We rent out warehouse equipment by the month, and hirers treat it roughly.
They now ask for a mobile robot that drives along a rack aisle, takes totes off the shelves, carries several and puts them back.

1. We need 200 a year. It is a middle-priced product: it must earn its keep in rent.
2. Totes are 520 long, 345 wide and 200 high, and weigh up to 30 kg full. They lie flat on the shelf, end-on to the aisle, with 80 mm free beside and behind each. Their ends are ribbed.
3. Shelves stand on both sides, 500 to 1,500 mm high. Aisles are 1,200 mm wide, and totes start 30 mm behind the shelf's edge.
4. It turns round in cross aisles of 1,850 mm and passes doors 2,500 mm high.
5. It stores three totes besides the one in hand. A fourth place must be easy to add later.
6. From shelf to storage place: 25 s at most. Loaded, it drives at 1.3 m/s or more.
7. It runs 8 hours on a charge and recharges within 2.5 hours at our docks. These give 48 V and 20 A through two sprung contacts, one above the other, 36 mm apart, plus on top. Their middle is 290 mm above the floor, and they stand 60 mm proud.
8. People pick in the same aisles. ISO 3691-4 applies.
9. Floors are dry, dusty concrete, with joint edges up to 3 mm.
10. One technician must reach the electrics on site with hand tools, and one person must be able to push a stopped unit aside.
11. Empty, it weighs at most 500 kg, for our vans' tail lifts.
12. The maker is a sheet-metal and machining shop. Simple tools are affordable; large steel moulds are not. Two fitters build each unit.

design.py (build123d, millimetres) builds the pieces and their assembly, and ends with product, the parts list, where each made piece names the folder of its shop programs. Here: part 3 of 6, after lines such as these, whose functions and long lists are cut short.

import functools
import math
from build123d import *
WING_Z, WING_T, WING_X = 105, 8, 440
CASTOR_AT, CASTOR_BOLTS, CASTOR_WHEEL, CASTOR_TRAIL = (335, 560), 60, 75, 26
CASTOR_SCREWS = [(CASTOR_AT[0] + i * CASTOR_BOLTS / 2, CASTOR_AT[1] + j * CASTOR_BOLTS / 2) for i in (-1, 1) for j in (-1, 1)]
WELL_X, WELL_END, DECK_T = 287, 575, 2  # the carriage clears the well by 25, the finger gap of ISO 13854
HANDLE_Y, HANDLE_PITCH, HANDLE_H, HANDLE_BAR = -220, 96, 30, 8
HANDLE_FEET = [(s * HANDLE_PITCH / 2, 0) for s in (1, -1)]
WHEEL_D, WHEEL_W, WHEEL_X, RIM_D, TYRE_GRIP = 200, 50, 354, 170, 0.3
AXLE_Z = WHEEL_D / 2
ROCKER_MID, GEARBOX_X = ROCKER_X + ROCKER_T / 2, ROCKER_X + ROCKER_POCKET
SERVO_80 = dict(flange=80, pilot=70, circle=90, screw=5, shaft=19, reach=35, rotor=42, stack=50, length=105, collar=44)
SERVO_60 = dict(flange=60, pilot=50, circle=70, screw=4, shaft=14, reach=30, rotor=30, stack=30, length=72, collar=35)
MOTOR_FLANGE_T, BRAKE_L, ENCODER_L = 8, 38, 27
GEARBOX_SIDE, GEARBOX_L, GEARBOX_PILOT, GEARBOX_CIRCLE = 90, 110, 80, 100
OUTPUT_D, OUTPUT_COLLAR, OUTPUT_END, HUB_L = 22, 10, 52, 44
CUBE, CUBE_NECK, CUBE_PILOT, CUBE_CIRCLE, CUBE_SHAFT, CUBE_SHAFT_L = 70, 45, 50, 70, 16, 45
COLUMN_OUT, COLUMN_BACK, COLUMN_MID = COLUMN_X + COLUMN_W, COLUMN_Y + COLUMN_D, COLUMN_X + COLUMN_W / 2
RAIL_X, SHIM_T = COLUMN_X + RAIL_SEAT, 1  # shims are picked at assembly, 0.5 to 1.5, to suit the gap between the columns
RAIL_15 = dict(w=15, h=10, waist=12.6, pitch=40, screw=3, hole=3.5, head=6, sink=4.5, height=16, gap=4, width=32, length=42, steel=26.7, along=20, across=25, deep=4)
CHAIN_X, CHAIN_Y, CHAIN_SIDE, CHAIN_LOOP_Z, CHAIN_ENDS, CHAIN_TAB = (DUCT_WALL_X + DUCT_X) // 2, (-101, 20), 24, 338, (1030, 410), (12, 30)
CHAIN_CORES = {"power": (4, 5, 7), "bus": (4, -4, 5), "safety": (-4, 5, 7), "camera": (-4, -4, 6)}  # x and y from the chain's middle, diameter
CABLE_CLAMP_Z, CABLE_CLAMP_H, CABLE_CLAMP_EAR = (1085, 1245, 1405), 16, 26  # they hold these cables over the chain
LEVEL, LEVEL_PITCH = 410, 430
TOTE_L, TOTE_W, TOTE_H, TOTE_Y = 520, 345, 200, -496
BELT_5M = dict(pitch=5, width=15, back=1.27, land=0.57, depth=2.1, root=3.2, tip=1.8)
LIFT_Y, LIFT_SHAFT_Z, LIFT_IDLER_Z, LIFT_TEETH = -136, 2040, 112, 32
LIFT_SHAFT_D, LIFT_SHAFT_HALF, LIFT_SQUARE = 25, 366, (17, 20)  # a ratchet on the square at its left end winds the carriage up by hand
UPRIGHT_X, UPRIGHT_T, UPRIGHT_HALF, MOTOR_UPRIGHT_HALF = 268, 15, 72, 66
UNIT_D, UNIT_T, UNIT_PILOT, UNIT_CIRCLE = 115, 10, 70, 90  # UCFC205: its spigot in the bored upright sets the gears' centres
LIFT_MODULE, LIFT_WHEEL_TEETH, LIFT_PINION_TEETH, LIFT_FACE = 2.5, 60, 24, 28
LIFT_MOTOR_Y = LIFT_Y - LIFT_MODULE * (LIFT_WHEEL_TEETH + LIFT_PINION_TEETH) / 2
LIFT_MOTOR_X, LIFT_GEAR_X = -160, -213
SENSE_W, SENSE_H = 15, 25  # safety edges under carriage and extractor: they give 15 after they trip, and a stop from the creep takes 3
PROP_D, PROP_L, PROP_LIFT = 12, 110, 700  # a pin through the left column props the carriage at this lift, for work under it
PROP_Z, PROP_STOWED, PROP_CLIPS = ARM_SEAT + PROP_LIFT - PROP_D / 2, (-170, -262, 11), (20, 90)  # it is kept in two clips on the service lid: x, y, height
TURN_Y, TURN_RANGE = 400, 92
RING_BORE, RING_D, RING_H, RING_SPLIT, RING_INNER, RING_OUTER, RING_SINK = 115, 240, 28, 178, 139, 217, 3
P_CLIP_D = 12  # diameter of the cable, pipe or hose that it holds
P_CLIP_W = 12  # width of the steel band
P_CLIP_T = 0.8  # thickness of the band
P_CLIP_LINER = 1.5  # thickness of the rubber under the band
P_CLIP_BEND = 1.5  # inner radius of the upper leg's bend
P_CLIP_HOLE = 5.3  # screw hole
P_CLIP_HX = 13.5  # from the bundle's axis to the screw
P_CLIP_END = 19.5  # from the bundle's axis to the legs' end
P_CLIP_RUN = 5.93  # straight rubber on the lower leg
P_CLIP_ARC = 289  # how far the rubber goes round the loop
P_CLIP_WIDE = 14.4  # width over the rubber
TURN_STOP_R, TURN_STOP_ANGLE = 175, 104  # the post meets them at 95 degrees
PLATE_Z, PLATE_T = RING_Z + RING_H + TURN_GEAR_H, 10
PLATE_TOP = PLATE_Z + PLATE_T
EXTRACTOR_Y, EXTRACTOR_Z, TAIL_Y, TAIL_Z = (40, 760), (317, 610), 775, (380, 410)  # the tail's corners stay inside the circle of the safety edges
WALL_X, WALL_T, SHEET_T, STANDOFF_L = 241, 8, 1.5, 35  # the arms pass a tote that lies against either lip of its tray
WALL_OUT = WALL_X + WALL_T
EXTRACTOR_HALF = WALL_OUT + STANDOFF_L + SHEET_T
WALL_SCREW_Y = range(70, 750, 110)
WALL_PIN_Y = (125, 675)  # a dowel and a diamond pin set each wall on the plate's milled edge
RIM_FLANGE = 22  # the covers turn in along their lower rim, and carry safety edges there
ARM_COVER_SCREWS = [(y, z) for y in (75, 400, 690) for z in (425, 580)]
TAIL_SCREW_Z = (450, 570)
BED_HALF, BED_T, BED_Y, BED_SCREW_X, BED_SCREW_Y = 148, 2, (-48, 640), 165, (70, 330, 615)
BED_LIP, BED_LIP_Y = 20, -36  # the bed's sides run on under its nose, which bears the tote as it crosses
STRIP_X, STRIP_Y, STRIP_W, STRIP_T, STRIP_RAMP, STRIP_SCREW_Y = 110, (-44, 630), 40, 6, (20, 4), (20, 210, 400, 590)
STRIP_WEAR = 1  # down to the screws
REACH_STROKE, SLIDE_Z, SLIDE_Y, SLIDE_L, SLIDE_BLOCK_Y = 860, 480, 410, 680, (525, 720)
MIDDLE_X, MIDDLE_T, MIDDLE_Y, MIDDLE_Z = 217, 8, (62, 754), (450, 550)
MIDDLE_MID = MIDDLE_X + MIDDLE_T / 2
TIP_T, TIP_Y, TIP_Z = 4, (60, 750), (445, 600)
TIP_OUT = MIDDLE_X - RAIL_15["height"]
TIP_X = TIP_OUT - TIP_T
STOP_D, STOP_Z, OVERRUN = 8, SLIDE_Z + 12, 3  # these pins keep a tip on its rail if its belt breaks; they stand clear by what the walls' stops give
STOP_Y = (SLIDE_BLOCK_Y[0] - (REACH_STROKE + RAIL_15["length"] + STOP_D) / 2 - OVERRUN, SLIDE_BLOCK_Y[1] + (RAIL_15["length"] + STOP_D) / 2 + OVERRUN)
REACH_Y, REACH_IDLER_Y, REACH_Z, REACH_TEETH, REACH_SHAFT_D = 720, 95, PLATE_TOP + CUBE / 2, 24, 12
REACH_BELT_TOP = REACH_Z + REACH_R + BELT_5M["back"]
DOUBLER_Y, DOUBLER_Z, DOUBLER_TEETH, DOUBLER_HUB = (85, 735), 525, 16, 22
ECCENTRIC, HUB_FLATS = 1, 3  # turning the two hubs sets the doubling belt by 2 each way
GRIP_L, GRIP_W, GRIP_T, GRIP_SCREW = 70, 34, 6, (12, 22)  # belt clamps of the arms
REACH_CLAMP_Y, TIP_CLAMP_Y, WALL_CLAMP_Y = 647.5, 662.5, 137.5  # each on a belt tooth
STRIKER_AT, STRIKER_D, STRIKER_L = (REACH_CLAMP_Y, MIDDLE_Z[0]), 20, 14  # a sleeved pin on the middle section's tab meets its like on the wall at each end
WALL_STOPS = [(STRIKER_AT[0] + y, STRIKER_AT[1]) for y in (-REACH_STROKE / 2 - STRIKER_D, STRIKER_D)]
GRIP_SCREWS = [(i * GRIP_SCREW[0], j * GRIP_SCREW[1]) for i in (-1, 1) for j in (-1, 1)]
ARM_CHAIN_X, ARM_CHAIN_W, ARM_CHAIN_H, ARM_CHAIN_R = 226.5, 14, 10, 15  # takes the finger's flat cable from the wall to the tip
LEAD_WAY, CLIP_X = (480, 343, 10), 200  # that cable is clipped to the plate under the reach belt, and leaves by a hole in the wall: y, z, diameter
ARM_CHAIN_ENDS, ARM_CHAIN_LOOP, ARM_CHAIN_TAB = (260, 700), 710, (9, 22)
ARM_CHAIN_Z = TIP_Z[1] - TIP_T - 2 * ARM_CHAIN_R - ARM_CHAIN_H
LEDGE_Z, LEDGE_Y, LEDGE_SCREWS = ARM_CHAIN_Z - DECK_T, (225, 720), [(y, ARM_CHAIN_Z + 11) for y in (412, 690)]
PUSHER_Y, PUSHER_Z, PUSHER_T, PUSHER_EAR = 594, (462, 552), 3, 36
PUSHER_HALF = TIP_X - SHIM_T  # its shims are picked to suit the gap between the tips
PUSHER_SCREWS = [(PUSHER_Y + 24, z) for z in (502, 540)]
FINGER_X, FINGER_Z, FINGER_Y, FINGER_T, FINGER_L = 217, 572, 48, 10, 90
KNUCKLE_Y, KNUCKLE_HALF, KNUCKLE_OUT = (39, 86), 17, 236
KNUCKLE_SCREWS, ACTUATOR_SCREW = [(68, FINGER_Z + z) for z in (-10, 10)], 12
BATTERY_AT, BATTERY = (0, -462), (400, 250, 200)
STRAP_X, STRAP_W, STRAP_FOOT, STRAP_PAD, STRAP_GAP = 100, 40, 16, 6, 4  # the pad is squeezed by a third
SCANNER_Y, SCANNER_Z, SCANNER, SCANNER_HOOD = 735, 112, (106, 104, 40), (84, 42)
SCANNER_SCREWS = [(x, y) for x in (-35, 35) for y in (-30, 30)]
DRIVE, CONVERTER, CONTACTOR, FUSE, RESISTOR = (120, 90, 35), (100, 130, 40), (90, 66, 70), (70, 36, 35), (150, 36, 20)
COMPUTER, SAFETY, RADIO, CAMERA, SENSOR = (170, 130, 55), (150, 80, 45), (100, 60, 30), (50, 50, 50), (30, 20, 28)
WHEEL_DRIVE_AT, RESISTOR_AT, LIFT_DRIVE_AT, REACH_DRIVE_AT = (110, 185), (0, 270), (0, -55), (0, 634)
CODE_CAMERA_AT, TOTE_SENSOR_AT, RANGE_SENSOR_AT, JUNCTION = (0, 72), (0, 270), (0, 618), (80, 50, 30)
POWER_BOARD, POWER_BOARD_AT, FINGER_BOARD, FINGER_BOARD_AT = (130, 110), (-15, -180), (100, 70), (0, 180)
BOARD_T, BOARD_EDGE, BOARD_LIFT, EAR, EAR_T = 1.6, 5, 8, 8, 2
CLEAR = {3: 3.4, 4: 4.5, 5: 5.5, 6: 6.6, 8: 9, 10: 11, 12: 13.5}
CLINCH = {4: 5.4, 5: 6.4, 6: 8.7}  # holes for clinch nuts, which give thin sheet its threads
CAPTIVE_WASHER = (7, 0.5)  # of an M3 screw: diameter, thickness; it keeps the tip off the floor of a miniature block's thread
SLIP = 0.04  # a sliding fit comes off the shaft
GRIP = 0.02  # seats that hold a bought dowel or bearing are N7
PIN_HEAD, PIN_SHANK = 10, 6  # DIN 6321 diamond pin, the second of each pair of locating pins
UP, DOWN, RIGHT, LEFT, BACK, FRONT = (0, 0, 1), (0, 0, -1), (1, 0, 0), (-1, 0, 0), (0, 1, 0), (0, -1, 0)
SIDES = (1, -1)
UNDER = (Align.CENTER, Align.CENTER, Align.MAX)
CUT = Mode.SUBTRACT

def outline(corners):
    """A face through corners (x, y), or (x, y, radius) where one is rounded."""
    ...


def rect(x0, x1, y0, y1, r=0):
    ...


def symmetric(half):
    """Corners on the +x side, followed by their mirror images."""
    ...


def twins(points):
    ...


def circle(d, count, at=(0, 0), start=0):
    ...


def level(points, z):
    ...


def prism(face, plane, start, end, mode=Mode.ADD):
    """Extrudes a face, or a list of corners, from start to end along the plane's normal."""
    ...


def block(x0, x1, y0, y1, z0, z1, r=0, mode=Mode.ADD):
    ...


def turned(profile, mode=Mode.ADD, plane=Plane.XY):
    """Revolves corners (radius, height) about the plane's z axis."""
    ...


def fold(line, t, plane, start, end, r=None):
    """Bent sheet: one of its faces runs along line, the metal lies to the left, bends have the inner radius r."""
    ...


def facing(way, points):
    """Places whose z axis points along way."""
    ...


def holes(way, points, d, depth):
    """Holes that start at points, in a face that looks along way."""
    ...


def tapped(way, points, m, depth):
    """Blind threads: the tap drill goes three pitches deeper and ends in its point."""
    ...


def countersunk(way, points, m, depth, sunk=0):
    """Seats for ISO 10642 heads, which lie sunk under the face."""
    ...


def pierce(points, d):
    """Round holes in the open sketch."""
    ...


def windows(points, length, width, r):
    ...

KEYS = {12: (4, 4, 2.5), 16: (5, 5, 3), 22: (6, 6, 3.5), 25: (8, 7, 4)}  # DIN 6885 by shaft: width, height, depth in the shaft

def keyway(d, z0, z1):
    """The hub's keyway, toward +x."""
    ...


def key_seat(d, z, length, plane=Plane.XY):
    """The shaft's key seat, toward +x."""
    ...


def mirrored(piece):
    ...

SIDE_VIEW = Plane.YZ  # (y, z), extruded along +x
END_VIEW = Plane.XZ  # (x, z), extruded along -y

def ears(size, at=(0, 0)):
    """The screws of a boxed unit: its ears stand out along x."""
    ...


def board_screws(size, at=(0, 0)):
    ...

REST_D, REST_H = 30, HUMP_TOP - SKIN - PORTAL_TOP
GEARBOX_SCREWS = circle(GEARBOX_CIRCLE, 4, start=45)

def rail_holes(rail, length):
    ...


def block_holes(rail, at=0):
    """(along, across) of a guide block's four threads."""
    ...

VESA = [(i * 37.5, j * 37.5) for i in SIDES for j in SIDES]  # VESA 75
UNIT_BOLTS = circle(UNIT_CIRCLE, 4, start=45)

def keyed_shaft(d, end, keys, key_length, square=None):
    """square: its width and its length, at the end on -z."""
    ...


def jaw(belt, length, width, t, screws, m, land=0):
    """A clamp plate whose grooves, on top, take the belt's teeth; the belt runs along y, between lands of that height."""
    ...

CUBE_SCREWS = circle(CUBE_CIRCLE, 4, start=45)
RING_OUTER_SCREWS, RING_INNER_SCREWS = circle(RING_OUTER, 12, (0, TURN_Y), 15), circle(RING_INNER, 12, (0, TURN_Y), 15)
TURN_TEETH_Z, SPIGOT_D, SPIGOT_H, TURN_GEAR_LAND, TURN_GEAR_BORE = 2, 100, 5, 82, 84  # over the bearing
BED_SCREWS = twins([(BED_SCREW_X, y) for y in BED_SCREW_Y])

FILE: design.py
STRIP_SCREWS = twins([(STRIP_X, y) for y in STRIP_SCREW_Y])
REACH_BOX_SCREWS = [(x, REACH_Y + y) for x, y in CUBE_SCREWS]
EXTRACTOR_UNITS = ears(DRIVE, REACH_DRIVE_AT) + ears(CAMERA, CODE_CAMERA_AT) + ears(SENSOR, TOTE_SENSOR_AT)
SLIDE_SCREWS = [(SLIDE_Y + y, SLIDE_Z) for y in rail_holes(RAIL_15, SLIDE_L)]
SLIDE_BLOCK_SCREWS = [(y, SLIDE_Z + z) for at in SLIDE_BLOCK_Y for y, z in block_holes(RAIL_15, at)]
SLIDE_STOPS = [(y, STOP_Z) for y in STOP_Y]
WALL_Y = (EXTRACTOR_Y[0] + SHEET_T + 1, EXTRACTOR_Y[1] - SHEET_T)
TURN_PIN = (0, TURN_Y + TURN_STOP_R)


def grip_screws(y, z):
    return [(y + v, z + u) for u, v in GRIP_SCREWS]


def make_extractor_plate():
    """Both long edges are milled square in the set-up of the bore: the walls stand by them."""
    with BuildPart() as plate:
        with BuildSketch():
            add(outline(rect(-WALL_X, WALL_X, WALL_Y[0], WALL_Y[1] - 1)))
            pierce([(0, TURN_Y)], SPIGOT_D)
            pierce(RING_INNER_SCREWS + [TURN_PIN], CLEAR[8])
            pierce(REACH_BOX_SCREWS, CLEAR[5])
            pierce(BED_SCREWS, 5)
            pierce(EXTRACTOR_UNITS, 4)
            pierce(board_screws(FINGER_BOARD, FINGER_BOARD_AT), 3)
            windows(twins([(142, 195)]), 125, 190, 25)
            windows(twins([(147, 695)]), 105, 70, 25)
        extrude(amount=PLATE_T)
        for s in SIDES:
            tapped((s, 0, 0), [(s * WALL_X, y, PLATE_T / 2) for y in WALL_SCREW_Y], 5, 14)
            holes((s, 0, 0), [(s * WALL_X, y, PLATE_T / 2) for y in WALL_PIN_Y], PIN_SHANK - GRIP, 14)
    return plate.part


def make_arm_wall():
    with BuildPart() as wall:
        with BuildSketch():
            add(outline(rect(*WALL_Y, PLATE_Z - 4, EXTRACTOR_Z[1] - 5, 3)))
            pierce([(y, PLATE_Z + PLATE_T / 2) for y in WALL_SCREW_Y], CLEAR[5])
            for y, d in zip(WALL_PIN_Y, (PIN_SHANK, PIN_HEAD)):
                pierce([(y, PLATE_Z + PLATE_T / 2)], d)
            pierce([(REACH_Y, REACH_Z)], 28 - GRIP)  # seat of a flanged 6001
            windows([(REACH_IDLER_Y, REACH_Z)], 17, CLEAR[8], 4)  # the idler slides here to tension the belt
            pierce(SLIDE_SCREWS, 3)
            pierce(WALL_STOPS, 8)
            pierce(grip_screws(WALL_CLAMP_Y, DOUBLER_Z), CLEAR[4])
            pierce(ARM_COVER_SCREWS, 5)
            pierce(LEDGE_SCREWS, 4)
            pierce([LEAD_WAY[:2]], LEAD_WAY[2])
            windows([(y, 397) for y in (255, 545)], 230, 80, 25)
            windows([(y, 545) for y in (280, 545)], 190, 70, 25)
        extrude(amount=WALL_T)
        tapped(RIGHT, [(WALL_Y[1], z, WALL_T / 2) for z in TAIL_SCREW_Z], 5, 12)
    return wall.part


DOUBLER_SEAT = DOUBLER_Z - DOUBLER_HUB / 2
TAB_Z = REACH_BELT_TOP + GRIP_T


def make_middle_section():
    (front, back), (low, high), tab = MIDDLE_Y, MIDDLE_Z, GRIP_L / 2
    notch = (DOUBLER_Y[0] + 18, DOUBLER_Y[1] - 18)
    with BuildPart() as section:
        with BuildSketch():
            add(outline([(front, low, 4), (REACH_CLAMP_Y - tab - 30, low, 10), (REACH_CLAMP_Y - tab, TAB_Z), (REACH_CLAMP_Y + tab, TAB_Z), (REACH_CLAMP_Y + tab + 30, low, 10), (back, low, 4),
                         (back, DOUBLER_SEAT, 2), (notch[1], DOUBLER_SEAT, 3), (notch[1], high, 4), (notch[0], high, 4), (notch[0], DOUBLER_SEAT, 3), (front, DOUBLER_SEAT, 2)]))
            pierce(SLIDE_SCREWS, 3)
            pierce(SLIDE_STOPS, 5)
            pierce([STRIKER_AT], 8)
            pierce(SLIDE_BLOCK_SCREWS, CLEAR[3])
        extrude(amount=MIDDLE_T)
        tapped(BACK, [(y + ECCENTRIC, DOUBLER_SEAT, MIDDLE_T / 2) for y in DOUBLER_Y], 5, 12)
        tapped(FRONT, [(REACH_CLAMP_Y + s * GRIP_SCREW[1], TAB_Z, MIDDLE_T / 2) for s in SIDES], 4, 12)
    return section.part


def make_right_tip_section():
    (front, back), (low, high) = TIP_Y, TIP_Z
    with BuildPart() as section:
        fold([(KNUCKLE_OUT - 3, high), (TIP_X, high), (TIP_X, low)], TIP_T, END_VIEW, -back, -front)
        for points, d in ((SLIDE_BLOCK_SCREWS, CLEAR[3]), (grip_screws(TIP_CLAMP_Y, DOUBLER_Z) + KNUCKLE_SCREWS, CLEAR[4]), (PUSHER_SCREWS, CLINCH[5])):
            holes(LEFT, [(TIP_X, y, z) for y, z in points], d, TIP_T)
        holes(UP, [(ARM_CHAIN_X, ARM_CHAIN_ENDS[1] - y, high) for y in ARM_CHAIN_TAB], CLEAR[3], TIP_T)
    return section.part


def make_left_tip_section():
    return mirrored(make_right_tip_section())


def make_right_chain_ledge():
    """The arm chain lies on it, over the middle section."""
    with BuildPart() as ledge:
        fold([(MIDDLE_X + 2, LEDGE_Z), (WALL_X, LEDGE_Z), (WALL_X, LEDGE_Z + 22)], DECK_T, END_VIEW, -LEDGE_Y[1], -LEDGE_Y[0])
        holes(RIGHT, [(WALL_X, y, z) for y, z in LEDGE_SCREWS], CLEAR[4], DECK_T)
        holes(UP, [(ARM_CHAIN_X, ARM_CHAIN_ENDS[0] - y, ARM_CHAIN_Z) for y in ARM_CHAIN_TAB], CLEAR[3], DECK_T)
    return ledge.part


def make_left_chain_ledge():
    return mirrored(make_right_chain_ledge())


def make_pusher():
    """Ties the two tips, and pushes the tote out."""
    with BuildPart() as pusher:
        fold([(-PUSHER_HALF, PUSHER_Y + PUSHER_EAR), (-PUSHER_HALF, PUSHER_Y), (PUSHER_HALF, PUSHER_Y), (PUSHER_HALF, PUSHER_Y + PUSHER_EAR)], PUSHER_T, Plane.XY, *PUSHER_Z)
        holes(RIGHT, [(TIP_X, y, z) for y, z in PUSHER_SCREWS], CLEAR[5], 2 * TIP_X)
    return pusher.part


def make_pusher_shim():
    (y, low), (_, high) = PUSHER_SCREWS
    with BuildPart() as shim:
        with BuildSketch():
            add(outline(rect(y - 12, y + 12, low - 12, high + 12, 2)))
            pierce(PUSHER_SCREWS, CLEAR[5])
        extrude(amount=SHIM_T)
    return shim.part


def make_belt_pad():
    with BuildPart() as pad:
        with BuildSketch():
            RectangleRounded(GRIP_W, GRIP_L, 2)
            pierce(GRIP_SCREWS, CLEAR[4])
        extrude(amount=GRIP_T)
    return pad.part


def make_belt_shoe():
    """Hangs under the middle section's tab; z = 0 on the belt."""
    with BuildPart() as shoe:
        with BuildSketch():
            RectangleRounded(GRIP_W, GRIP_L, 2)
            pierce(GRIP_SCREWS, CLEAR[4])
        extrude(amount=GRIP_T)
        countersunk(DOWN, [(0, s * GRIP_SCREW[1], 0) for s in SIDES], 4, GRIP_T)
    return shoe.part


def make_reach_jaw():
    return jaw(BELT_5M, GRIP_L, GRIP_W, GRIP_T, GRIP_SCREWS, 4)

REACH_KEYS = (-MIDDLE_MID + 4, 0, MIDDLE_MID - 4)
REACH_SHAFT_SIZES = (REACH_SHAFT_D, WALL_OUT + 2, REACH_KEYS, 20)


def make_reach_shaft():
    return keyed_shaft(*REACH_SHAFT_SIZES)


ACTUATOR_SCREWS = [(i * ACTUATOR_SCREW, j * ACTUATOR_SCREW) for i in SIDES for j in SIDES]
KNUCKLE_X, FORK_Y, FORK_X, FINGER_BUSH_D = (TIP_OUT - FINGER_X, KNUCKLE_OUT - FINGER_X), (FINGER_Y - 1.05, FINGER_Y + FINGER_T + 1.5), 13, 10  # the front bush's flange takes the finger's pull


def make_finger_knuckle():
    """The finger's axis is y, through the origin; the fork opens to -x. Symmetric in z, so that it serves both arms."""
    (inner, outer), (front, back) = KNUCKLE_X, KNUCKLE_Y
    with BuildPart() as knuckle:
        block(inner, outer, front, back, -KNUCKLE_HALF, KNUCKLE_HALF)
        block(inner, FORK_X, *FORK_Y, -KNUCKLE_HALF, KNUCKLE_HALF, mode=CUT)
        holes(FRONT, [(0, front, 0)], FINGER_BUSH_D, back - front)
        tapped(BACK, [(x, back, z) for x, z in ACTUATOR_SCREWS], 3, 8)
        tapped(LEFT, [(inner, y, z - FINGER_Z) for y, z in KNUCKLE_SCREWS], 4, 9)
    return knuckle.part


def make_finger():
    """It turns about z and points to -y."""
    with BuildPart() as finger:
        with BuildSketch():
            add(outline([(11, 11, 11), (-11, 11, 11), (-11, -14, 30), (-7, -FINGER_L, 6), (7, -FINGER_L, 6), (11, -14, 30)]))
            pierce([(0, 0)], 8)
        extrude(amount=FINGER_T)
        holes(BACK, [(0, 11, FINGER_T / 2)], 5, 11)
    return finger.part


BED_TOP = LEVEL - STRIP_T


def make_bed():
    foot, (nose, back), lip = BED_SCREW_X + 11, BED_Y, BED_TOP - BED_LIP
    with BuildPart() as bed:
        half = [(BED_HALF - BED_T, BED_TOP - BED_T), (BED_HALF - BED_T, PLATE_TOP), (foot, PLATE_TOP)]
        fold([(-x, z) for x, z in half[::-1]] + half, BED_T, END_VIEW, -back, -BED_LIP_Y)
        side = [(back, PLATE_TOP), (back, BED_TOP), (BED_LIP_Y, BED_TOP), (BED_LIP_Y, lip, 6), (WALL_Y[0], lip, 12), (WALL_Y[0], PLATE_TOP)]
        prism(side, SIDE_VIEW, -foot, foot, Mode.INTERSECT)
        block(-BED_HALF + 8, BED_HALF - 8, nose, WALL_Y[0] + 30, BED_TOP - BED_T, BED_TOP, 12)
        holes(UP, level(BED_SCREWS, PLATE_TOP + BED_T), CLEAR[5], BED_T)
        holes(UP, level(STRIP_SCREWS + ears(SENSOR, RANGE_SENSOR_AT), BED_TOP), CLEAR[4], BED_T)
        holes(UP, level([TOTE_SENSOR_AT], BED_TOP), 24, BED_T)
        prism(rect(470, 530, PLATE_TOP + 18, PLATE_TOP + 44, 8), SIDE_VIEW, -BED_HALF, BED_HALF, CUT)  # cable ways
    return bed.part


def make_wear_strip():
    """Its nose is ramped, so that a tote rides up on it."""
    (nose, back), (run, rise) = STRIP_Y, STRIP_RAMP
    with BuildPart() as strip:
        prism([(nose, 0), (back, 0), (back, STRIP_T), (nose + run, STRIP_T), (nose, STRIP_T - rise)], SIDE_VIEW, -STRIP_W / 2, STRIP_W / 2)
        countersunk(UP, [(0, y, STRIP_T) for y in STRIP_SCREW_Y], 4, STRIP_T, STRIP_WEAR)
    return strip.part


HOOD_START_Y, RIM_END_Y = 640, TAIL_Y - RIM_FLANGE - 1  # where the tail cover takes over the top, and the lower rim


def tail_line():
    (low, high), back = EXTRACTOR_Z, EXTRACTOR_Y[1]
    return [(TAIL_Y - RIM_FLANGE, low), (TAIL_Y, low), (TAIL_Y, TAIL_Z[0]), (back, TAIL_Z[1]), (back, high), (HOOD_START_Y, high)]


def make_right_arm_cover():
    (front, back), (low, high), x, r = EXTRACTOR_Y, EXTRACTOR_Z, EXTRACTOR_HALF, 3
    bend = r + SHEET_T + 1
    with BuildPart() as cover:
        edge = [(*p, r + SHEET_T) for p in tail_line()[1:-1]] + [(HOOD_START_Y + 2, high), (HOOD_START_Y + 2, high - bend), (front + bend, high - bend),
                                                                 (front + bend, low + bend), (RIM_END_Y + 3, low + bend), (RIM_END_Y + 3, low)]
        prism(edge, SIDE_VIEW, x - SHEET_T, x)
        fold([(x, high - 20), (x, high), (KNUCKLE_OUT + 1, high)], SHEET_T, END_VIEW, -HOOD_START_Y + 1, -front - bend, r)
        fold([(x - RIM_FLANGE, low), (x, low), (x, low + 20)], SHEET_T, END_VIEW, -RIM_END_Y, -front - bend, r)
        fold([(WALL_X - 2, front), (x, front), (x, front + 20)], SHEET_T, Plane.XY, low + bend, high - bend, r)
        holes(RIGHT, [(x, y, z) for y, z in ARM_COVER_SCREWS], CLEAR[5], SHEET_T)
    return cover.part


def make_left_arm_cover():
    return mirrored(make_right_arm_cover())


def make_tail_cover():
    half = EXTRACTOR_HALF - SHEET_T - 0.5
    with BuildPart() as cover:
        fold(tail_line(), SHEET_T, SIDE_VIEW, -half, half, 3)
        holes(BACK, twins([(WALL_X + WALL_T / 2, EXTRACTOR_Y[1], z) for z in TAIL_SCREW_Z]), CLEAR[5], SHEET_T)
    return cover.part


# ================================================================ Bought parts, to their catalogue sizes
CAP_HEAD = {3: (5.5, 2.5), 4: (7, 3), 5: (8.5, 4), 6: (10, 5), 8: (13, 6), 10: (16, 8), 12: (18, 10)}  # ISO 4762: head, key
BUTTON_HEAD = {3: (5.7, 1.65, 2), 4: (7.6, 2.2, 2.5), 5: (9.5, 2.75, 3), 6: (10.5, 3.3, 4)}  # ISO 7380: head, height, key
HEX_HEAD = {8: (13, 5.3)}  # ISO 4017, threaded up to the head: across flats, height


def hexagon(across, z0, z1, mode=Mode.ADD):
    prism(circle(across / math.cos(math.pi / 6), 6), Plane.XY, z0, z1, mode)


def rod(d, z0, z1, mode=Mode.ADD, plane=Plane.XY):
    turned(rect(0, d / 2, z0, z1), mode, plane)


@functools.cache
def make_screw(standard, m, length):
    r = m / 2
    tip = [(0, -length), (r - 0.12 * m, -length), (r, 0.12 * m - length)]
    with BuildPart() as screw:
        if standard == "ISO4762":
            head, key = CAP_HEAD[m]
            turned(tip + [(r, 0), (head / 2, 0), (head / 2, m), (0, m)])
            hexagon(key, 0.45 * m, m, CUT)
        elif standard == "ISO7380":
            head, high, key = BUTTON_HEAD[m]
            turned(tip + [(r, 0), (head / 2, 0), (head / 2, 0.25 * high), (0.22 * head + 0.1 * m, high), (0, high)])
            hexagon(key, 0.4 * high, high, CUT)
        elif standard == "ISO4017":
            turned(tip + [(r, 0), (0, 0)])
            hexagon(HEX_HEAD[m][0], 0, HEX_HEAD[m][1])
        elif standard == "ISO10642":
            turned(tip + [(r, -0.62 * m), (1.12 * m, 0), (0, 0)])
            hexagon(0.625 * m, -0.45 * m, 0, CUT)
        else:
            turned(tip + [(r, 0), (0, 0)])
            hexagon(r, -0.4 * m, 0, CUT)
    return screw.part


def make_washer_screw(length):
    """ISO 7380 M3 with a captive washer; z = 0 under the washer."""
    (d, t), plain = CAPTIVE_WASHER, make_screw("ISO7380", 3, length)
    with BuildPart() as screw:
        add(Pos(0, 0, t) * plain)
        rod(d, 0, t)
    return screw.part


def make_ring(bore, outside, length):
    with BuildPart() as ring:
        turned(rect(bore / 2, outside / 2, 0, length))
    return ring.part


def make_nut(m, across, high):
    with BuildPart() as nut:
        hexagon(across, 0, high)
        rod(m, 0, high, CUT)
    return nut.part


def make_strap_pad():
    with BuildPart() as pad:
        Box(STRAP_W - 4, BATTERY[1] - 20, STRAP_PAD, align=UNDER)
    return pad.part


@functools.cache
def make_clinch_nut(m):
    body, high = {4: (7.9, 2), 5: (8.7, 2), 6: (11, 4)}[m]
    with BuildPart() as nut:
        turned([(m / 2, -0.9), (CLINCH[m] / 2, -0.9), (CLINCH[m] / 2, 0), (body / 2, 0), (body / 2, high), (m / 2, high)])
    return nut.part


def make_lock_nut():
    """ISO 10511 M4."""
    with BuildPart() as nut:
        hexagon(7, 0, 3.2)
        turned([(0, 3.2), (3.3, 3.2), (3.3, 5, 0.5), (0, 5)])
        rod(4, 0, 5, CUT)
    return nut.part


def make_grommet(hole, bore, t):
    """z = 0 on the wall's outside."""
    r, lip = hole / 2, hole / 2 + 1.5
    with BuildPart() as grommet:
        turned([(bore / 2, 2), (lip, 2, 1), (lip, 0), (r, 0), (r, -t), (r + 0.75, -t), (r - 0.5, -t - 2), (bore / 2, -t - 2)])
    return grommet.part


def make_cover_rest():
    with BuildPart() as rest:
        turned([(0, 0), (REST_D / 2, 0), (REST_D / 2 - 2, REST_H, 2), (0, REST_H)])
    return rest.part


def make_bow_handle():
    half, bar = (HANDLE_PITCH + HANDLE_BAR) / 2, HANDLE_BAR
    with BuildPart() as handle:
        fold([(half, 0), (half, HANDLE_H), (-half, HANDLE_H), (-half, 0)], bar, END_VIEW, -bar / 2, bar / 2)
        holes(DOWN, level(HANDLE_FEET, 0), 4, 9)
    return handle.part


def make_cable_clip():
    with BuildPart() as clip:
        block(-8, 8, -10, 10, 0, 8, 2)
        block(-8, 8, -5, 5, 3.5, 6.5, mode=CUT)
    return clip.part


def make_p_clip_band():
    r, b = P_CLIP_D / 2 + P_CLIP_LINER + P_CLIP_T / 2, P_CLIP_BEND + P_CLIP_T / 2  # to the middle of the band: the loop, the upper leg's bend
    zl, zu = r + P_CLIP_T / 2, 1.5 * P_CLIP_T + 0.2
    fall = math.asin((zl - zu - b) / (r + b))
    xb = (r + b) * math.cos(fall)
    deg = math.degrees(fall)
    with BuildPart() as band:
        with BuildLine(Plane.XZ) as path:
            Line((P_CLIP_END, P_CLIP_T / 2), (0, P_CLIP_T / 2))
            CenterArc((0, zl), r, -90, -270 - deg)
            CenterArc((xb, zu + b), b, 180 - deg, 90 + deg)
            Line((xb, zu), (P_CLIP_END, zu))
        with BuildSketch(Plane(origin=(P_CLIP_END, 0, P_CLIP_T / 2), x_dir=(0, 1, 0), z_dir=(-1, 0, 0))):
            Rectangle(P_CLIP_W, P_CLIP_T)
        sweep(path=path.line)
        with Locations((P_CLIP_HX, 0)):
            Cylinder(P_CLIP_HOLE / 2, 10, mode=Mode.SUBTRACT)
        fillet(band.edges().filter_by(Axis.Z).group_by(Axis.X)[-1], 0.4 * P_CLIP_W)  # the legs' rounded ends
    return band.part


def make_p_clip_liner():
    r = P_CLIP_D / 2 + P_CLIP_LINER  # the band's inside
    zl = r + P_CLIP_T
    with BuildPart() as liner:
        with BuildSketch(Plane.YZ) as channel:  # a channel that grips the band's edges
            with Locations((0, (P_CLIP_T + P_CLIP_LINER - 0.8) / 2)):
                Rectangle(P_CLIP_WIDE, P_CLIP_T + P_CLIP_LINER + 0.8)
            with Locations((0, P_CLIP_T / 2)):
                Rectangle(P_CLIP_W + 0.1, P_CLIP_T + 0.1, mode=Mode.SUBTRACT)
            with Locations((0, -0.5)):
                Rectangle(P_CLIP_W - 4, 1.2, mode=Mode.SUBTRACT)
        extrude(amount=P_CLIP_RUN)
        revolve(channel.sketch, axis=Axis((0, 0, zl), (0, 1, 0)), revolution_arc=P_CLIP_ARC)
        split(bisect_by=Plane.XY)  # the screw presses the lips flat on the face below
    return liner.part


def make_hanging_edge(length, width=SENSE_W, high=SENSE_H):
    """A safety edge that hangs under z = 0, its length along y."""
    half = width / 2
    with BuildPart() as edge:
        prism([(-half, 0), (-half, -high, 6), (half, -high, 6), (half, 0)], END_VIEW, -length / 2, length / 2)
    return edge.part


def make_cable_clamp():
    """y = 0 in the middle of the chain; the screw goes through its ear."""
    floor, half = -CHAIN_SIDE / 2, CHAIN_SIDE / 2
    with BuildPart() as clamp:
        block(-half, half, floor, half, 0, CABLE_CLAMP_H, 1)
        block(-7, 7, floor, floor + 2, CABLE_CLAMP_H, CABLE_CLAMP_EAR + 7)
        holes(BACK, [(0, floor + 2, CABLE_CLAMP_EAR)], CLEAR[4], 2)
        for x, y, d in CHAIN_CORES.values():
            holes(UP, [(x, y, CABLE_CLAMP_H)], d, CABLE_CLAMP_H)
    return clamp.part


def make_prop_pin():
    """The pin points to +z from its shoulder; the handle lies along x."""
    r = PROP_D / 2
    with BuildPart() as pin:
        turned([(0, -30), (3, -30), (3, -26), (8, -26), (8, 0), (r, 0), (r, PROP_L - 1), (r - 1, PROP_L), (0, PROP_L)])
        block(-24, 24, -6, 6, -25, -13, 4)
    return pin.part


def make_pin_clip():
    """It stands on z = 0 and holds a pin that lies along x."""
    high = PROP_STOWED[2]
    with BuildPart() as clip:
        block(-8, 8, -12, 12, 0, 2, 2)
        block(-6, 6, -8, 8, 2, high + 4)
        holes(RIGHT, [(6, 0, high)], PROP_D, 12)
    return clip.part


def make_diamond_pin():
    """It stands on its shoulder; the head is relieved along x, toward the round pin of the pair."""
    head, shank = PIN_HEAD / 2, PIN_SHANK / 2
    with BuildPart() as pin:
        turned([(0, -9), (shank - 0.6, -9), (shank, -8.4), (shank, 0), (head - 0.01, 0), (head - 0.01, 7), (head - 0.8, 10), (0, 10)])
        for s in SIDES:
            prism([(s * 1.2, -head), (s * 2 * head, -head), (s * 2 * head, head), (s * 1.2, head), (s * 4.2, 0)], Plane.XY, 0, 10, CUT)
    return pin.part


def make_dowel(d, length):
    c = 0.1 * d
    with BuildPart() as dowel:
        turned([(0, 0), (d / 2 - c, 0), (d / 2, c), (d / 2, length - c), (d / 2 - c, length), (0, length)])
    return dowel.part


def make_key(d, length):
    """DIN 6885 A, as it lies in a shaft along z."""
    w, h, deep = KEYS[d]
    with BuildPart() as key:
        prism(rect(-w / 2, w / 2, -length / 2, length / 2, w / 2), SIDE_VIEW, d / 2 - deep, d / 2 - deep + h)
    return key.part


def make_standoff(m, across, length, stud):
    with BuildPart() as standoff:
        hexagon(across, 0, length)
        rod(m, -stud, 0)
        holes(UP, [(0, 0, length)], m, min(length - 1, 12))
    return standoff.part


def make_buffer(d, length, m, stud):
    with BuildPart() as buffer:
        turned([(0, -stud), (m / 2, -stud), (m / 2, 0), (d / 2, 0), (d / 2, length, d / 10), (0, length)])
    return buffer.part


def make_bush(bore, outside, length, flange, t):
    """z = 0 under the flange."""
    with BuildPart() as bush:
        turned([(bore / 2, t - length), (outside / 2, t - length), (outside / 2, 0), (flange / 2, 0), (flange / 2, t), (bore / 2, t)])
    return bush.part


def make_guide_screw():
    """ISO 7379, shoulder 12 x 100, M10."""
    with BuildPart() as screw:
        turned([(0, -16), (5, -16), (5, 0), (6, 0), (6, 100), (9, 100), (9, 109), (0, 109)])
        hexagon(6, 104, 109, CUT)
    return screw.part


def make_tyre():
    bore = RIM_D + TYRE_GRIP - 0.08  # as sold it is RIM_D; the band is drawn stretched over the hub
    with BuildPart() as tyre:
        turned([(bore / 2, 0), (WHEEL_D / 2, 0, 4), (WHEEL_D / 2, WHEEL_W, 4), (bore / 2, WHEEL_W)])
    return tyre.part


CASTOR_AXLE = (-CASTOR_TRAIL, 0, CASTOR_WHEEL / 2 - WING_Z)
CASTOR_THREADS = [(x - CASTOR_AT[0], y - CASTOR_AT[1], 0) for x, y in CASTOR_SCREWS]


def make_castor_plate():
    with BuildPart() as plate:
        block(-40, 40, -40, 40, -8, 0, 8)
        turned([(0, -8), (12, -8), (12, -14), (20, -14), (20, -18), (0, -18)])
        holes(UP, CASTOR_THREADS, 8, 8)
    return plate.part


def make_castor_fork():
    x, _, z = CASTOR_AXLE
    with BuildPart() as fork:
        turned([(12.1, -8.1), (30, -8.1), (30, -22), (0, -22), (0, -18.1), (20.1, -18.1), (20.1, -13.9), (12.1, -13.9)])
        prism([(24, -22), (-28, -22), (x - 18, z - 16, 14), (x + 16, z - 16, 14)], END_VIEW, -6, 6)
        rod(12.1, -6, 6, CUT, Plane(CASTOR_AXLE, z_dir=BACK))
    return fork.part


def make_castor_wheels():
    r = CASTOR_WHEEL / 2
    with BuildPart() as wheels:
        half = [(0, 27), (22, 27), (24, 29), (r, 29, 4), (r, 6.2, 4), (6, 6.2)]
        turned(half + [(c[0], -c[1], *c[2:]) for c in half[::-1]], plane=Plane(CASTOR_AXLE, z_dir=BACK))
    return wheels.part


def octagon(across):
    return circle(across / math.cos(math.pi / 8), 8, start=22.5)


def motor_screws(servo):
    return circle(servo["circle"], 4, start=45)


def motor_plugs(servo):
    """Power with brake, and encoder; both look along +y."""
    y, length = servo["flange"] / 2 + 12, servo["length"]
    return [(0, y, 15 - length), (0, y, -length - BRAKE_L - 13)]


def make_motor_housing(servo):
    """The flange's face is z = 0, the shaft points to +z."""
    half, length = servo["flange"] / 2, servo["length"]
    with BuildPart() as housing:
        block(-half, half, -half, half, -MOTOR_FLANGE_T, 0, 5)
        prism(octagon(2 * half), Plane.XY, -length, -MOTOR_FLANGE_T)
        rod(servo["pilot"] - SLIP, 0, 3)
        block(-11, 11, half - 2, half + 12, 4 - length, 26 - length, 2)
        rod(2 * half - 8, 8 - length, -12, CUT)
        rod(servo["shaft"] + 0.1, -length, 3, CUT)
        holes(UP, level(motor_screws(servo), 0), CLEAR[servo["screw"]], MOTOR_FLANGE_T)
    return housing.part


def make_motor_stator(servo):
    """Laminations, and the winding heads at both ends."""
    bore, out, mid, half = servo["rotor"] / 2 + 0.5, servo["flange"] / 2 - 4, -servo["length"] / 2 - 2, servo["stack"] / 2
    with BuildPart() as stator:
        side = [(out, half), (out - 3, half), (out - 3, half + 9, 2), (bore + 2, half + 9, 2), (bore + 2, half), (bore, half)]
        turned([(c[0], mid + c[1], *c[2:]) for c in side] + [(c[0], mid - c[1], *c[2:]) for c in side[::-1]])
    return stator.part


def make_motor_rotor(servo):
    length, mid = servo["length"], -servo["length"] / 2 - 2
    with BuildPart() as rotor:
        rod(servo["shaft"], -length + 0.1, servo["reach"])
        rod(servo["rotor"], mid - servo["stack"] / 2, mid + servo["stack"] / 2)
        rod(servo["shaft"] + 6, 8.1 - length, 12 - length)
        rod(servo["shaft"] + 6, -16, -12.1)
        rod(10, -length - BRAKE_L - 10, -length + 0.1)
    return rotor.part


def make_motor_brake(servo):
    with BuildPart() as brake:
        prism(octagon(servo["flange"]), Plane.XY, -servo["length"] - BRAKE_L, -servo["length"])
        rod(10.2, -servo["length"] - BRAKE_L, -servo["length"], CUT)
    return brake.part


def make_motor_encoder(servo):
    top, half = -servo["length"] - BRAKE_L, servo["flange"] / 2
    with BuildPart() as encoder:
        turned([(15, top), (half - 1, top), (half - 2, top - ENCODER_L, 4), (0, top - ENCODER_L), (0, top - 14), (15, top - 14)])
        block(-8, 8, half - 6, half + 12, top - 21, top - 5, 2)
    return encoder.part


COLLAR_Z = (5, 19)  # of a gearbox's clamp collar, from the motor's flange


def collar_screw(servo):
    """The seat of the screw across the collar's slit, in the motor's frame; its head looks along +y."""
    return (servo["shaft"] + servo["collar"]) / 4, servo["screw"] - 1, sum(COLLAR_Z) / 2


def clamp_collar(servo, plane):
    (x, y, z), m, r = collar_screw(servo), servo["screw"], servo["collar"] / 2
    rod(2 * r, *COLLAR_Z, plane=plane)
    rod(servo["shaft"], 0, servo["reach"] + 2, CUT, plane)
    prism(rect(0, r, -0.75, 0.75), plane, 0, servo["reach"] - 4, CUT)
    for d, start, end in ((m, -r, 0), (CLEAR[m], 0, y), (2 * m - 0.5, y, r)):
        rod(d, start, end, CUT, Plane(plane * Plane((x, 0, z), z_dir=BACK)))


def collar_room(servo, plane):
    """The motor's register, the collar's room, and the way in for its key."""
    x, _, z = collar_screw(servo)
    rod(servo["pilot"], 0, 4, CUT, plane)
    rod(servo["collar"] + 2, 0, COLLAR_Z[1] + 1, CUT, plane)
    rod(2 * servo["screw"], 0, servo["flange"], CUT, Plane(plane * Plane((x, 0, z), z_dir=BACK)))


def make_gearbox_case():
    """Planetary, frame 90; the output flange's face is z = 0."""
    half, servo = GEARBOX_SIDE / 2, SERVO_80
    with BuildPart() as case:
        block(-half, half, -half, half, -28, 0, 10)
        rod(86, -80, -28)
        block(-40, 40, -40, 40, -GEARBOX_L, -80, 5)
        rod(GEARBOX_PILOT - SLIP, 0, 4)
        turned([(0, 4), (15.1, 4), (15.1, -19.9), (33, -19.9), (33, -49.1), (7.1, -49.1), (7.1, -69.9), (16.1, -69.9), (16.1, -GEARBOX_L), (0, -GEARBOX_L)], CUT)
        collar_room(servo, Plane.XY.offset(-GEARBOX_L))
        holes(UP, level(GEARBOX_SCREWS, 0), 6, 14)
        holes(DOWN, level(motor_screws(servo), -GEARBOX_L), servo["screw"], 12)
    return case.part


def make_gearbox_input():
    with BuildPart() as sun:
        turned([(0, -49.5), (7, -49.5), (7, -70), (16, -70), (16, -100), (0, -100)])
        clamp_collar(SERVO_80, Plane.XY.offset(-GEARBOX_L))
    return sun.part


OUTPUT_KEY = (OUTPUT_COLLAR + 21, 32)  # middle, length


def make_gearbox_output():
    r = (OUTPUT_D - SLIP / 2) / 2
    with BuildPart() as carrier:
        turned([(0, -49), (32, -49), (32, -20), (15, -20), (15, OUTPUT_COLLAR), (r, OUTPUT_COLLAR), (r, OUTPUT_END - 1), (r - 1, OUTPUT_END), (0, OUTPUT_END)])
        key_seat(OUTPUT_D, *OUTPUT_KEY)
        holes(UP, [(0, 0, OUTPUT_END)], 8, 19)
    return carrier.part


NECK_END = CUBE / 2 + CUBE_NECK
NECK = Plane((0, 0, 0), x_dir=UP, z_dir=BACK)
CUBE_MOTOR = Plane((0, NECK_END, 0), x_dir=UP, z_dir=FRONT).location
CUBE_MOTOR_THREADS = [(x, NECK_END, z) for x, z in motor_screws(SERVO_60)]
CUBE_KEY = (CUBE / 2 + 28, 25)


def make_angle_case(hollow):
    """Right-angle planetary gearbox, frame 60: the output turns about z, the motor sits on +y."""
    half = CUBE / 2
    with BuildPart() as case:
        block(-half, half, -half, half, -half, half, 3)
        prism(rect(-30, 30, -30, 30, 5), NECK, half, NECK_END)
        rod(52, -10.1, 10.1, CUT)
        turned([(0, 0), (6.1, 0), (6.1, 44.9), (12.1, 44.9), (12.1, NECK_END), (0, NECK_END)], CUT, NECK)
        collar_room(SERVO_60, Plane(CUBE_MOTOR))
        holes(BACK, CUBE_MOTOR_THREADS, 4, 12)
        if hollow:
            rod(24.1, -half, half, CUT)
            holes(FRONT, [(x, -half, z) for x, z in CUBE_SCREWS], 5, 12)
        else:
            rod(CUBE_PILOT - SLIP, half, half + 3)
            rod(22.1, -25, half + 3, CUT)
            holes(UP, level(CUBE_SCREWS, half), 5, 12)
    return case.part


def make_angle_input():
    with BuildPart() as pinion:
        turned([(0, 25.2), (6, 25.2), (6, 45), (12, 45), (12, NECK_END - 10), (0, NECK_END - 10)], plane=NECK)
        clamp_collar(SERVO_60, Plane(CUBE_MOTOR))
    return pinion.part


def make_angle_output(hollow):
    half = CUBE / 2
    with BuildPart() as wheel:
        rod(50, -10, 10)
        if hollow:
            rod(24, -half - 1, half + 1)
            rod(REACH_SHAFT_D, -half - 1, half + 1, CUT)
            keyway(REACH_SHAFT_D, -half - 1, half + 1)
        else:
            rod(22, -24, half + 9)
            rod(CUBE_SHAFT - SLIP / 2, 0, half + CUBE_SHAFT_L)
            key_seat(CUBE_SHAFT, *CUBE_KEY)
    return wheel.part


def rail_section(rail, play):
    w, n, h = rail["w"] / 2 + play, rail["waist"] / 2 + play, rail["h"]
    return symmetric([(w, -play), (w, 0.45 * h), (n, 0.58 * h), (n, 0.68 * h), (w, 0.8 * h), (w, h + play)])


def make_rail(rail, length):
    """It lies on z = 0 and runs along x."""
    with BuildPart() as bar:
        prism(rail_section(rail, 0), SIDE_VIEW, -length / 2, length / 2)
        seats = [(x, 0, rail["h"]) for x in rail_holes(rail, length)]
        holes(UP, seats, rail["hole"], rail["h"])
        holes(UP, seats, rail["head"], rail["sink"])
    return bar.part


def make_guide_block(rail):
    w, length = rail["width"] / 2, rail["length"] / 2
    with BuildPart() as runner:
        block(-rail["steel"] / 2, rail["steel"] / 2, -w, w, rail["gap"], rail["height"])
        block(-length, length, 0.5 - w, w - 0.5, rail["gap"], rail["height"] - 1)
        prism(rail_section(rail, 0.1), SIDE_VIEW, -length, length, CUT)
        holes(UP, level(block_holes(rail), rail["height"]), rail["screw"], rail["deep"])
    return runner.part


def pitch_radius(belt, teeth):
    return teeth * belt["pitch"] / (2 * math.pi)


def make_belt(belt, teeth, centres, clamped):
    """Round two equal pulleys, at the origin and at x = centres. On the clamped runs (0 on +y, 1 on -y) the teeth travel with a jaw, and are left out."""
    r, p = pitch_radius(belt, teeth), belt["pitch"]
    half = centres + math.pi * r

    def at(s, h):
        lap, s = divmod(s, half)
        a = max(s - centres, 0) / r
        x, y = min(s, centres) + (r + h) * math.sin(a), (r + h) * math.cos(a)
        return (centres - x, -y) if lap else (x, y)

    land, tip = -belt["land"], -belt["land"] - belt["depth"]
    tooth = [(-belt["root"] / 2, land), (-belt["tip"] / 2, tip), (belt["tip"] / 2, tip), (belt["root"] / 2, land)]
    middles = [(k + 0.5) * p for k in range(round(2 * half / p))]
    inside = [at(s + u, h) for s in middles if not (s // half in clamped and 2 * p < s % half < centres - 2 * p) for u, h in tooth]
    out = r + belt["back"]
    with BuildPart() as loop:
        prism(Face(outline(rect(-out, centres + out, -out, out, out)).outer_wire(), [Wire.make_polygon(inside)]), Plane.XY, -belt["width"] / 2, belt["width"] / 2)
    return loop.part


def pulley_width(belt):
    """Half the width between the flanges, and over them."""
    return (belt["width"] / 2 + 2, belt["width"] / 2 + 4) if belt["pitch"] > 5 else (belt["width"] / 2 + 1, belt["width"] / 2 + 2.5)


def make_pulley(belt, teeth, bore, hub=None):
    """The belt's middle is z = 0; hub is (diameter, length, set screw), toward -z. Without a hub it is an idler."""
    r, (face, over) = pitch_radius(belt, teeth), pulley_width(belt)
    top, root = r - belt["land"] - 0.06, r - belt["land"] - belt["depth"] - 0.2
    groove = [(top, -belt["root"] / 2 - 0.15), (root, -belt["tip"] / 2 - 0.15), (root, belt["tip"] / 2 + 0.15), (top, belt["root"] / 2 + 0.15)]
    rim = [(h * math.cos(a), h * math.sin(a)) for k in range(teeth) for h, a in ((h, ((k + 0.5) * belt["pitch"] + u) / r) for h, u in groove)]
    with BuildPart() as pulley:
        prism(rim, Plane.XY, -face, face)
        rod(2 * r + 5, face, over)
        rod(2 * r + 5, -over, -face)
        if hub:
            rod(hub[0], -over - hub[1], -over)
            keyway(bore, -over - hub[1], over)
            holes(BACK, [(0, hub[0] / 2, -over - hub[1] / 2)], hub[2], hub[0] / 2)
        rod(bore, -60, over, CUT)
    return pulley.part


def make_eccentric_hub():
    """Its two flats take an 8 mm spanner."""
    top = DOUBLER_HUB + HUB_FLATS
    with BuildPart() as hub:
        rod(10, 0, top)
        for s in SIDES:
            block(-5, 5, s * 5 - 1, s * 5 + 1, DOUBLER_HUB, top, mode=CUT)
        holes(UP, [(ECCENTRIC, 0, top)], 5.2, top)
    return hub.part


def make_flange_unit():
    """UCFC205; z = 0 on the flange's seat."""
    with BuildPart() as unit:
        turned([(16.9, -6), (UNIT_PILOT / 2 - 0.5, -6), ((UNIT_PILOT - SLIP) / 2, -5.5), ((UNIT_PILOT - SLIP) / 2, 0), (UNIT_D / 2, 0), (UNIT_D / 2, UNIT_T, 2), (32, UNIT_T), (31, 21), (16.9, 21)])
        holes(UP, level(UNIT_BOLTS, UNIT_T), 12, UNIT_T)
    return unit.part


GRUB = (0, LIFT_SHAFT_D / 2 + 5, 24.8)


def make_flange_ring():
    with BuildPart() as ring:
        turned(rect(LIFT_SHAFT_D / 2, 16.85, -4.3, 29.8))
        holes(BACK, [GRUB], 6, 10)
    return ring.part


def make_slewing_ring(inner):
    split = RING_SPLIT / 2
    with BuildPart() as ring:
        if inner:
            turned([(RING_BORE / 2, 0), (split - 0.5, 0), (split - 0.5, 8), (split + 5.4, 14), (split - 0.5, 20), (split - 0.5, RING_H), (RING_BORE / 2, RING_H)])
            holes(UP, level(circle(RING_INNER, 12, start=15), RING_H), 8, RING_H)
        else:
            turned([(RING_D / 2 - 0.01, 0), (split + 0.5, 0), (split + 0.5, 8.9), (split + 5.5, 14), (split + 0.5, 19.1), (split + 0.5, RING_H), (RING_D / 2 - 0.01, RING_H)])
            holes(UP, level(circle(RING_OUTER, 12, start=15), RING_H), 9, RING_H)
            holes(UP, level(circle(RING_OUTER, 12, start=15), RING_H), 14, 8.6)
    return ring.part


ACTUATOR_L = 78


def make_actuator_case():
    """The flange's face is z = 0, the shaft points to +z."""
    with BuildPart() as case:
        block(-15.5, 15.5, -15.5, 15.5, -4, 0, 2)
        rod(25, -ACTUATOR_L, -4)
        turned([(0, 0), (4.05, 0), (4.05, -5.9), (9.1, -5.9), (9.1, -20.1), (0, -20.1)], CUT)
        holes(UP, level(ACTUATOR_SCREWS, 0), CLEAR[3], 4)
    return case.part


def make_actuator_shaft():
    end, seat = KNUCKLE_Y[1] - KNUCKLE_Y[0] - 0.5, KNUCKLE_Y[1] - FINGER_Y - FINGER_T / 2
    with BuildPart() as shaft:
        turned([(0, -20), (9, -20), (9, -6), (3.98, -6), (3.98, end - 0.5), (3.5, end), (0, end)])
        block(-4, 4, 3.3, 4, seat - 3.5, seat + 3.5, mode=CUT)  # flat for the finger's set screw
    return shaft.part


PLUG_Z, PLUG_DEPTH = 17, 10


def make_unit(size, fins=0, lens=None):
    """A boxed electrical unit on z = 0: ears along x, its sockets in a row on +y."""
    length, width, high = size
    with BuildPart() as unit:
        block(-length / 2 - 2 * EAR, length / 2 + 2 * EAR, -width / 2, width / 2, 0, EAR_T, 3)
        block(-length / 2, length / 2, -width / 2, width / 2, EAR_T, high, 3)
        block(-0.4 * length, 0.4 * length, width / 2, width / 2 + PLUG_DEPTH, PLUG_Z - 7, min(PLUG_Z + 7, high))
        for k in range(fins):
            x = (k - (fins - 1) / 2) * (length - 16) / fins
            block(x - 3, x + 3, -width / 2, width / 2, high - 7, high, mode=CUT)
        if lens == "down":
            rod(30, -4, 0)
        elif lens == "front":
            rod(min(30, high - 12), width / 2, width / 2 + 6, plane=Plane((0, 0, high / 2 + 2), z_dir=FRONT))
        elif lens == "up":
            rod(14, high, high + 3)
        holes(UP, level(ears(size), EAR_T), CLEAR[4], EAR_T)
    return unit.part


def make_battery():
    length, width, high = BATTERY
    with BuildPart() as pack:
        block(-length / 2, length / 2, -width / 2, width / 2, 0, high, 8)
        block(-75, 75, width / 2, width / 2 + 8, 34, 58)
        block(-75, 75, -width / 2 - 8, -width / 2, high - 34, high - 10)
    return pack.part


def make_scanner_body():
    w, length, high = SCANNER
    with BuildPart() as body:
        block(-w / 2, w / 2, -length / 2, length / 2, 0, high, 10)
        block(-15, 15, length / 2, length / 2 + 8, 8, 26)
        holes(DOWN, level(SCANNER_SCREWS, 0), 5, 9)
    return body.part


def make_scanner_hood():
    (d, high), z = SCANNER_HOOD, SCANNER[2]
    with BuildPart() as hood:
        turned([(0, z), (d / 2 - 8, z), (d / 2, z + high - 6), (d / 2, z + high, 2), (0, z + high)])
    return hood.part


def make_panel_part(stem, deep, head):
    """A part for a round hole: its threaded stem below z = 0, head a list of (radius, height) above."""
    with BuildPart() as part:
        turned([(0, -deep), (stem / 2 - 1, -deep), (stem / 2 - 1, -14), (stem / 2, -14), (stem / 2, 0), *head])
    return part.part


def make_mushroom(d, z):
    with BuildPart() as head:
        turned([(0, z), (d / 4, z), (d / 4, z + 4), (d / 2, z + 5), (d / 2, z + 0.4 * d, d / 8), (0, z + 0.45 * d)])
    return head.part


def make_panel_box(length, width, high, stem, r):
    with BuildPart() as part:
        block(-length / 2, length / 2, -width / 2, width / 2, 0, high, r)
        chamfer(part.faces().sort_by(Axis.Z)[-1].edges(), high / 4)
        rod(stem, -14, 0)
    return part.part


def make_touchscreen():
    with BuildPart() as screen:
        block(-68, 68, -98, 98, 0, 28, 6)
        block(-50, 50, -82, 82, 27, 28, mode=CUT)
        holes(DOWN, level(VESA, 0), 4, 9)
    return screen.part


def make_drag_chain():
    """As it hangs with the carriage parked: links of 25 pitch, an end tab with two holes at each end."""
    (near, far), half, tab = CHAIN_Y, CHAIN_SIDE / 2, 3
    r = (far - near) / 2
    line = [(near - half, CHAIN_ENDS[0]), (near - half, CHAIN_LOOP_Z - r - half), (far + half, CHAIN_LOOP_Z - r - half), (far + half, CHAIN_ENDS[1])]
    with BuildPart() as chain:
        fold(line, CHAIN_SIDE, SIDE_VIEW, -half, half, r - half)
        bore = [(near - half + 2, CHAIN_ENDS[0]), (near - half + 2, CHAIN_LOOP_Z - r - half + 2), (far + half - 2, CHAIN_LOOP_Z - r - half + 2), (far + half - 2, CHAIN_ENDS[1])]
        inner = [(far - half + 2, CHAIN_ENDS[1]), (far - half + 2, CHAIN_LOOP_Z - r + half - 2, r - half + 2), (near + half - 2, CHAIN_LOOP_Z - r + half - 2, r - half + 2), (near + half - 2, CHAIN_ENDS[0])]
        prism([bore[0], (*bore[1], r + half - 2), (*bore[2], r + half - 2), bore[3]] + inner, SIDE_VIEW, 2 - half, half - 2, CUT)
        for y, end, s in ((near, CHAIN_ENDS[0], 1), (far, CHAIN_ENDS[1], -1)):
            with Locations(*[(0, y, z) for z in range(CHAIN_LOOP_Z + 12, end - 8, 25)]):
                Box(CHAIN_SIDE - 4, CHAIN_SIDE, 13, mode=CUT)
            face = y - s * half
            block(-half, half, min(face, face + s * 2), max(face, face + s * 2), end, end + 40)
            holes((0, -s, 0), [(0, face, end + z) for z in CHAIN_TAB], CLEAR[4], tab)
    return chain.part


def make_arm_chain():
    """As it lies with the arm drawn in, z = 0 on the ledge; the links are drawn as one channel."""
    (fixed, moving), half, high = ARM_CHAIN_ENDS, ARM_CHAIN_W / 2, 2 * ARM_CHAIN_R + ARM_CHAIN_H

    def loop(wall):
        out, inside = ARM_CHAIN_R + ARM_CHAIN_H / 2 - wall, ARM_CHAIN_R - ARM_CHAIN_H / 2 + wall
        side = lambda r: [(fixed, high / 2 - r), (ARM_CHAIN_LOOP + r, high / 2 - r, r), (ARM_CHAIN_LOOP + r, high / 2 + r, r), (moving, high / 2 + r)]
        return side(out) + side(inside)[::-1]

    with BuildPart() as chain:
        prism(loop(0), SIDE_VIEW, -half, half)
        prism(loop(1.5), SIDE_VIEW, 2 - half, half - 2, CUT)
        for end, z in ((fixed, 0), (moving, high - 2)):
            block(-half, half, end - 30, end, z, z + 2)
            holes(UP, [(0, end - y, z + 2) for y in ARM_CHAIN_TAB], CLEAR[3], 2)
    return chain.part

def make_tote():
    w, length, wall, lip = TOTE_W / 2, TOTE_L / 2, 2.5, 12
    with BuildPart() as tote:
        block(lip - w, w - lip, lip - length, length - lip, 0, TOTE_H, 8)
        for z0, z1 in ((8, 12), (TOTE_H - 26, TOTE_H - 23), (TOTE_H - 7, TOTE_H)):  # foot and rim flanges
            block(-w + (z0 < 20) * 4, w - (z0 < 20) * 4, -length, length, z0, z1, 14)
        for x in twins([(98,), (128,), (150,)]):  # ribs on the ends
            block(x[0] - 2, x[0] + 2, 0.5 - length, length - 0.5, 10, TOTE_H - 2)
        for y in twins([(178,), (208,), (236,)]):  # ribs on the sides
            block(4.5 - w, w - 4.5, y[0] - 2, y[0] + 2, 10, TOTE_H - 2)
        block(-62, 62, 0.5 - length, length - 0.5, TOTE_H - 44, TOTE_H - 40)  # grips
        block(lip + wall - w, w - lip - wall, lip + wall - length, length - lip - wall, 3, TOTE_H, 6, CUT)
    return tote.part


# ================================================================ Placing
WHERE, BODY, STANDARD, PRESSED_INTO = {}, {}, {}, {}


def placed(name, part, places, body="base"):
    """Copies of a piece. In a body's name {side} and {end} stand for where the copy lies."""
    for place in places:
        WHERE.setdefault(name, []).append(place)
        at = place.position
        BODY.setdefault(body.format(side="right" if at.X > 0 else "left", end="front" if at.Y < TURN_Y else "rear"), []).append(f"{name}-{len(WHERE[name])}")
    return [place * part for place in places]


def screws(name, size, places, body="base"):
    standard, thread = size.split()
    STANDARD[name] = size
    return placed(name, make_screw(standard, *map(int, thread[1:].split("x"))), places, body)


def clinched(name, m, places, sheets, body="base"):
    """Clinch nuts on the far face, as many in each of the sheets."""
    STANDARD[name], first = f"CLINCH M{m}", len(WHERE.get(name, [])) + 1
    PRESSED_INTO.update({f"{name}-{first + k}": sheets[k * len(sheets) // len(places)] for k in range(len(places))})
    return placed(name, make_clinch_nut(m), places, body)


def raised(places, t):
    return [p * Pos(0, 0, t) for p in places]


def along(x):
    return SIDE_VIEW.offset(x).location


def across(y):
    """For a plate whose rear face lies at y."""
    return END_VIEW.offset(-y).location


def both(x, t, y=0, z=0):
    return [Pos(0, y, z) * along(x), Pos(0, y, z) * along(-x - t)]


def lying(z, t):
    """A flat plate as drawn, and turned over to the left side."""
    return [Pos(0, 0, z), Pos(0, 0, z + t) * Rot(0, 180, 0)]


def outward(x, points, sign=1):
    """On both sides at (y, z), z pointing outward, or inward with sign -1."""
    return [p for s in SIDES for p in facing((s * sign, 0, 0), [(s * x, y, z) for y, z in points])]


def on(frames, points, way=UP):
    return [frame * p for frame in frames for p in facing(way, points)]


def frame(at, x_dir, z_dir):
    return Plane(at, x_dir=x_dir, z_dir=z_dir).location


HERE, HALF_TURN = Location(), Rot(0, 0, 180)
ENDS = [HERE, HALF_TURN]
CASTORS = [frame((sx * CASTOR_AT[0], sy * CASTOR_AT[1], WING_Z), BACK, UP) for sx in SIDES for sy in SIDES]
WHEEL_BOXES = [frame((s * GEARBOX_X, 0, AXLE_Z), (0, 0, -s), (s, 0, 0)) for s in SIDES]
LIFT_BOX = frame((LIFT_MOTOR_X, LIFT_MOTOR_Y, LIFT_SHAFT_Z), UP, LEFT)
LIFT_OUTPUT = LIFT_BOX * Rot(0, 0, 180 / LIFT_PINION_TEETH)
WHEEL_MOTORS, LIFT_MOTOR = [box * Pos(0, 0, -GEARBOX_L) for box in WHEEL_BOXES], LIFT_BOX * Pos(0, 0, -GEARBOX_L)
LIFT_SHAFT = frame((0, LIFT_Y, LIFT_SHAFT_Z), BACK, RIGHT)
LIFT_PULLEYS = [frame((s * COLUMN_MID, LIFT_Y, LIFT_SHAFT_Z), BACK, (s, 0, 0)) for s in SIDES]
LIFT_IDLERS = [frame((s * COLUMN_MID, LIFT_Y, LIFT_IDLER_Z), UP, (s, 0, 0)) for s in SIDES]
FLANGE_UNITS = [frame((s * UPRIGHT_X, LIFT_Y, LIFT_SHAFT_Z), BACK, (-s, 0, 0)) for s in SIDES]
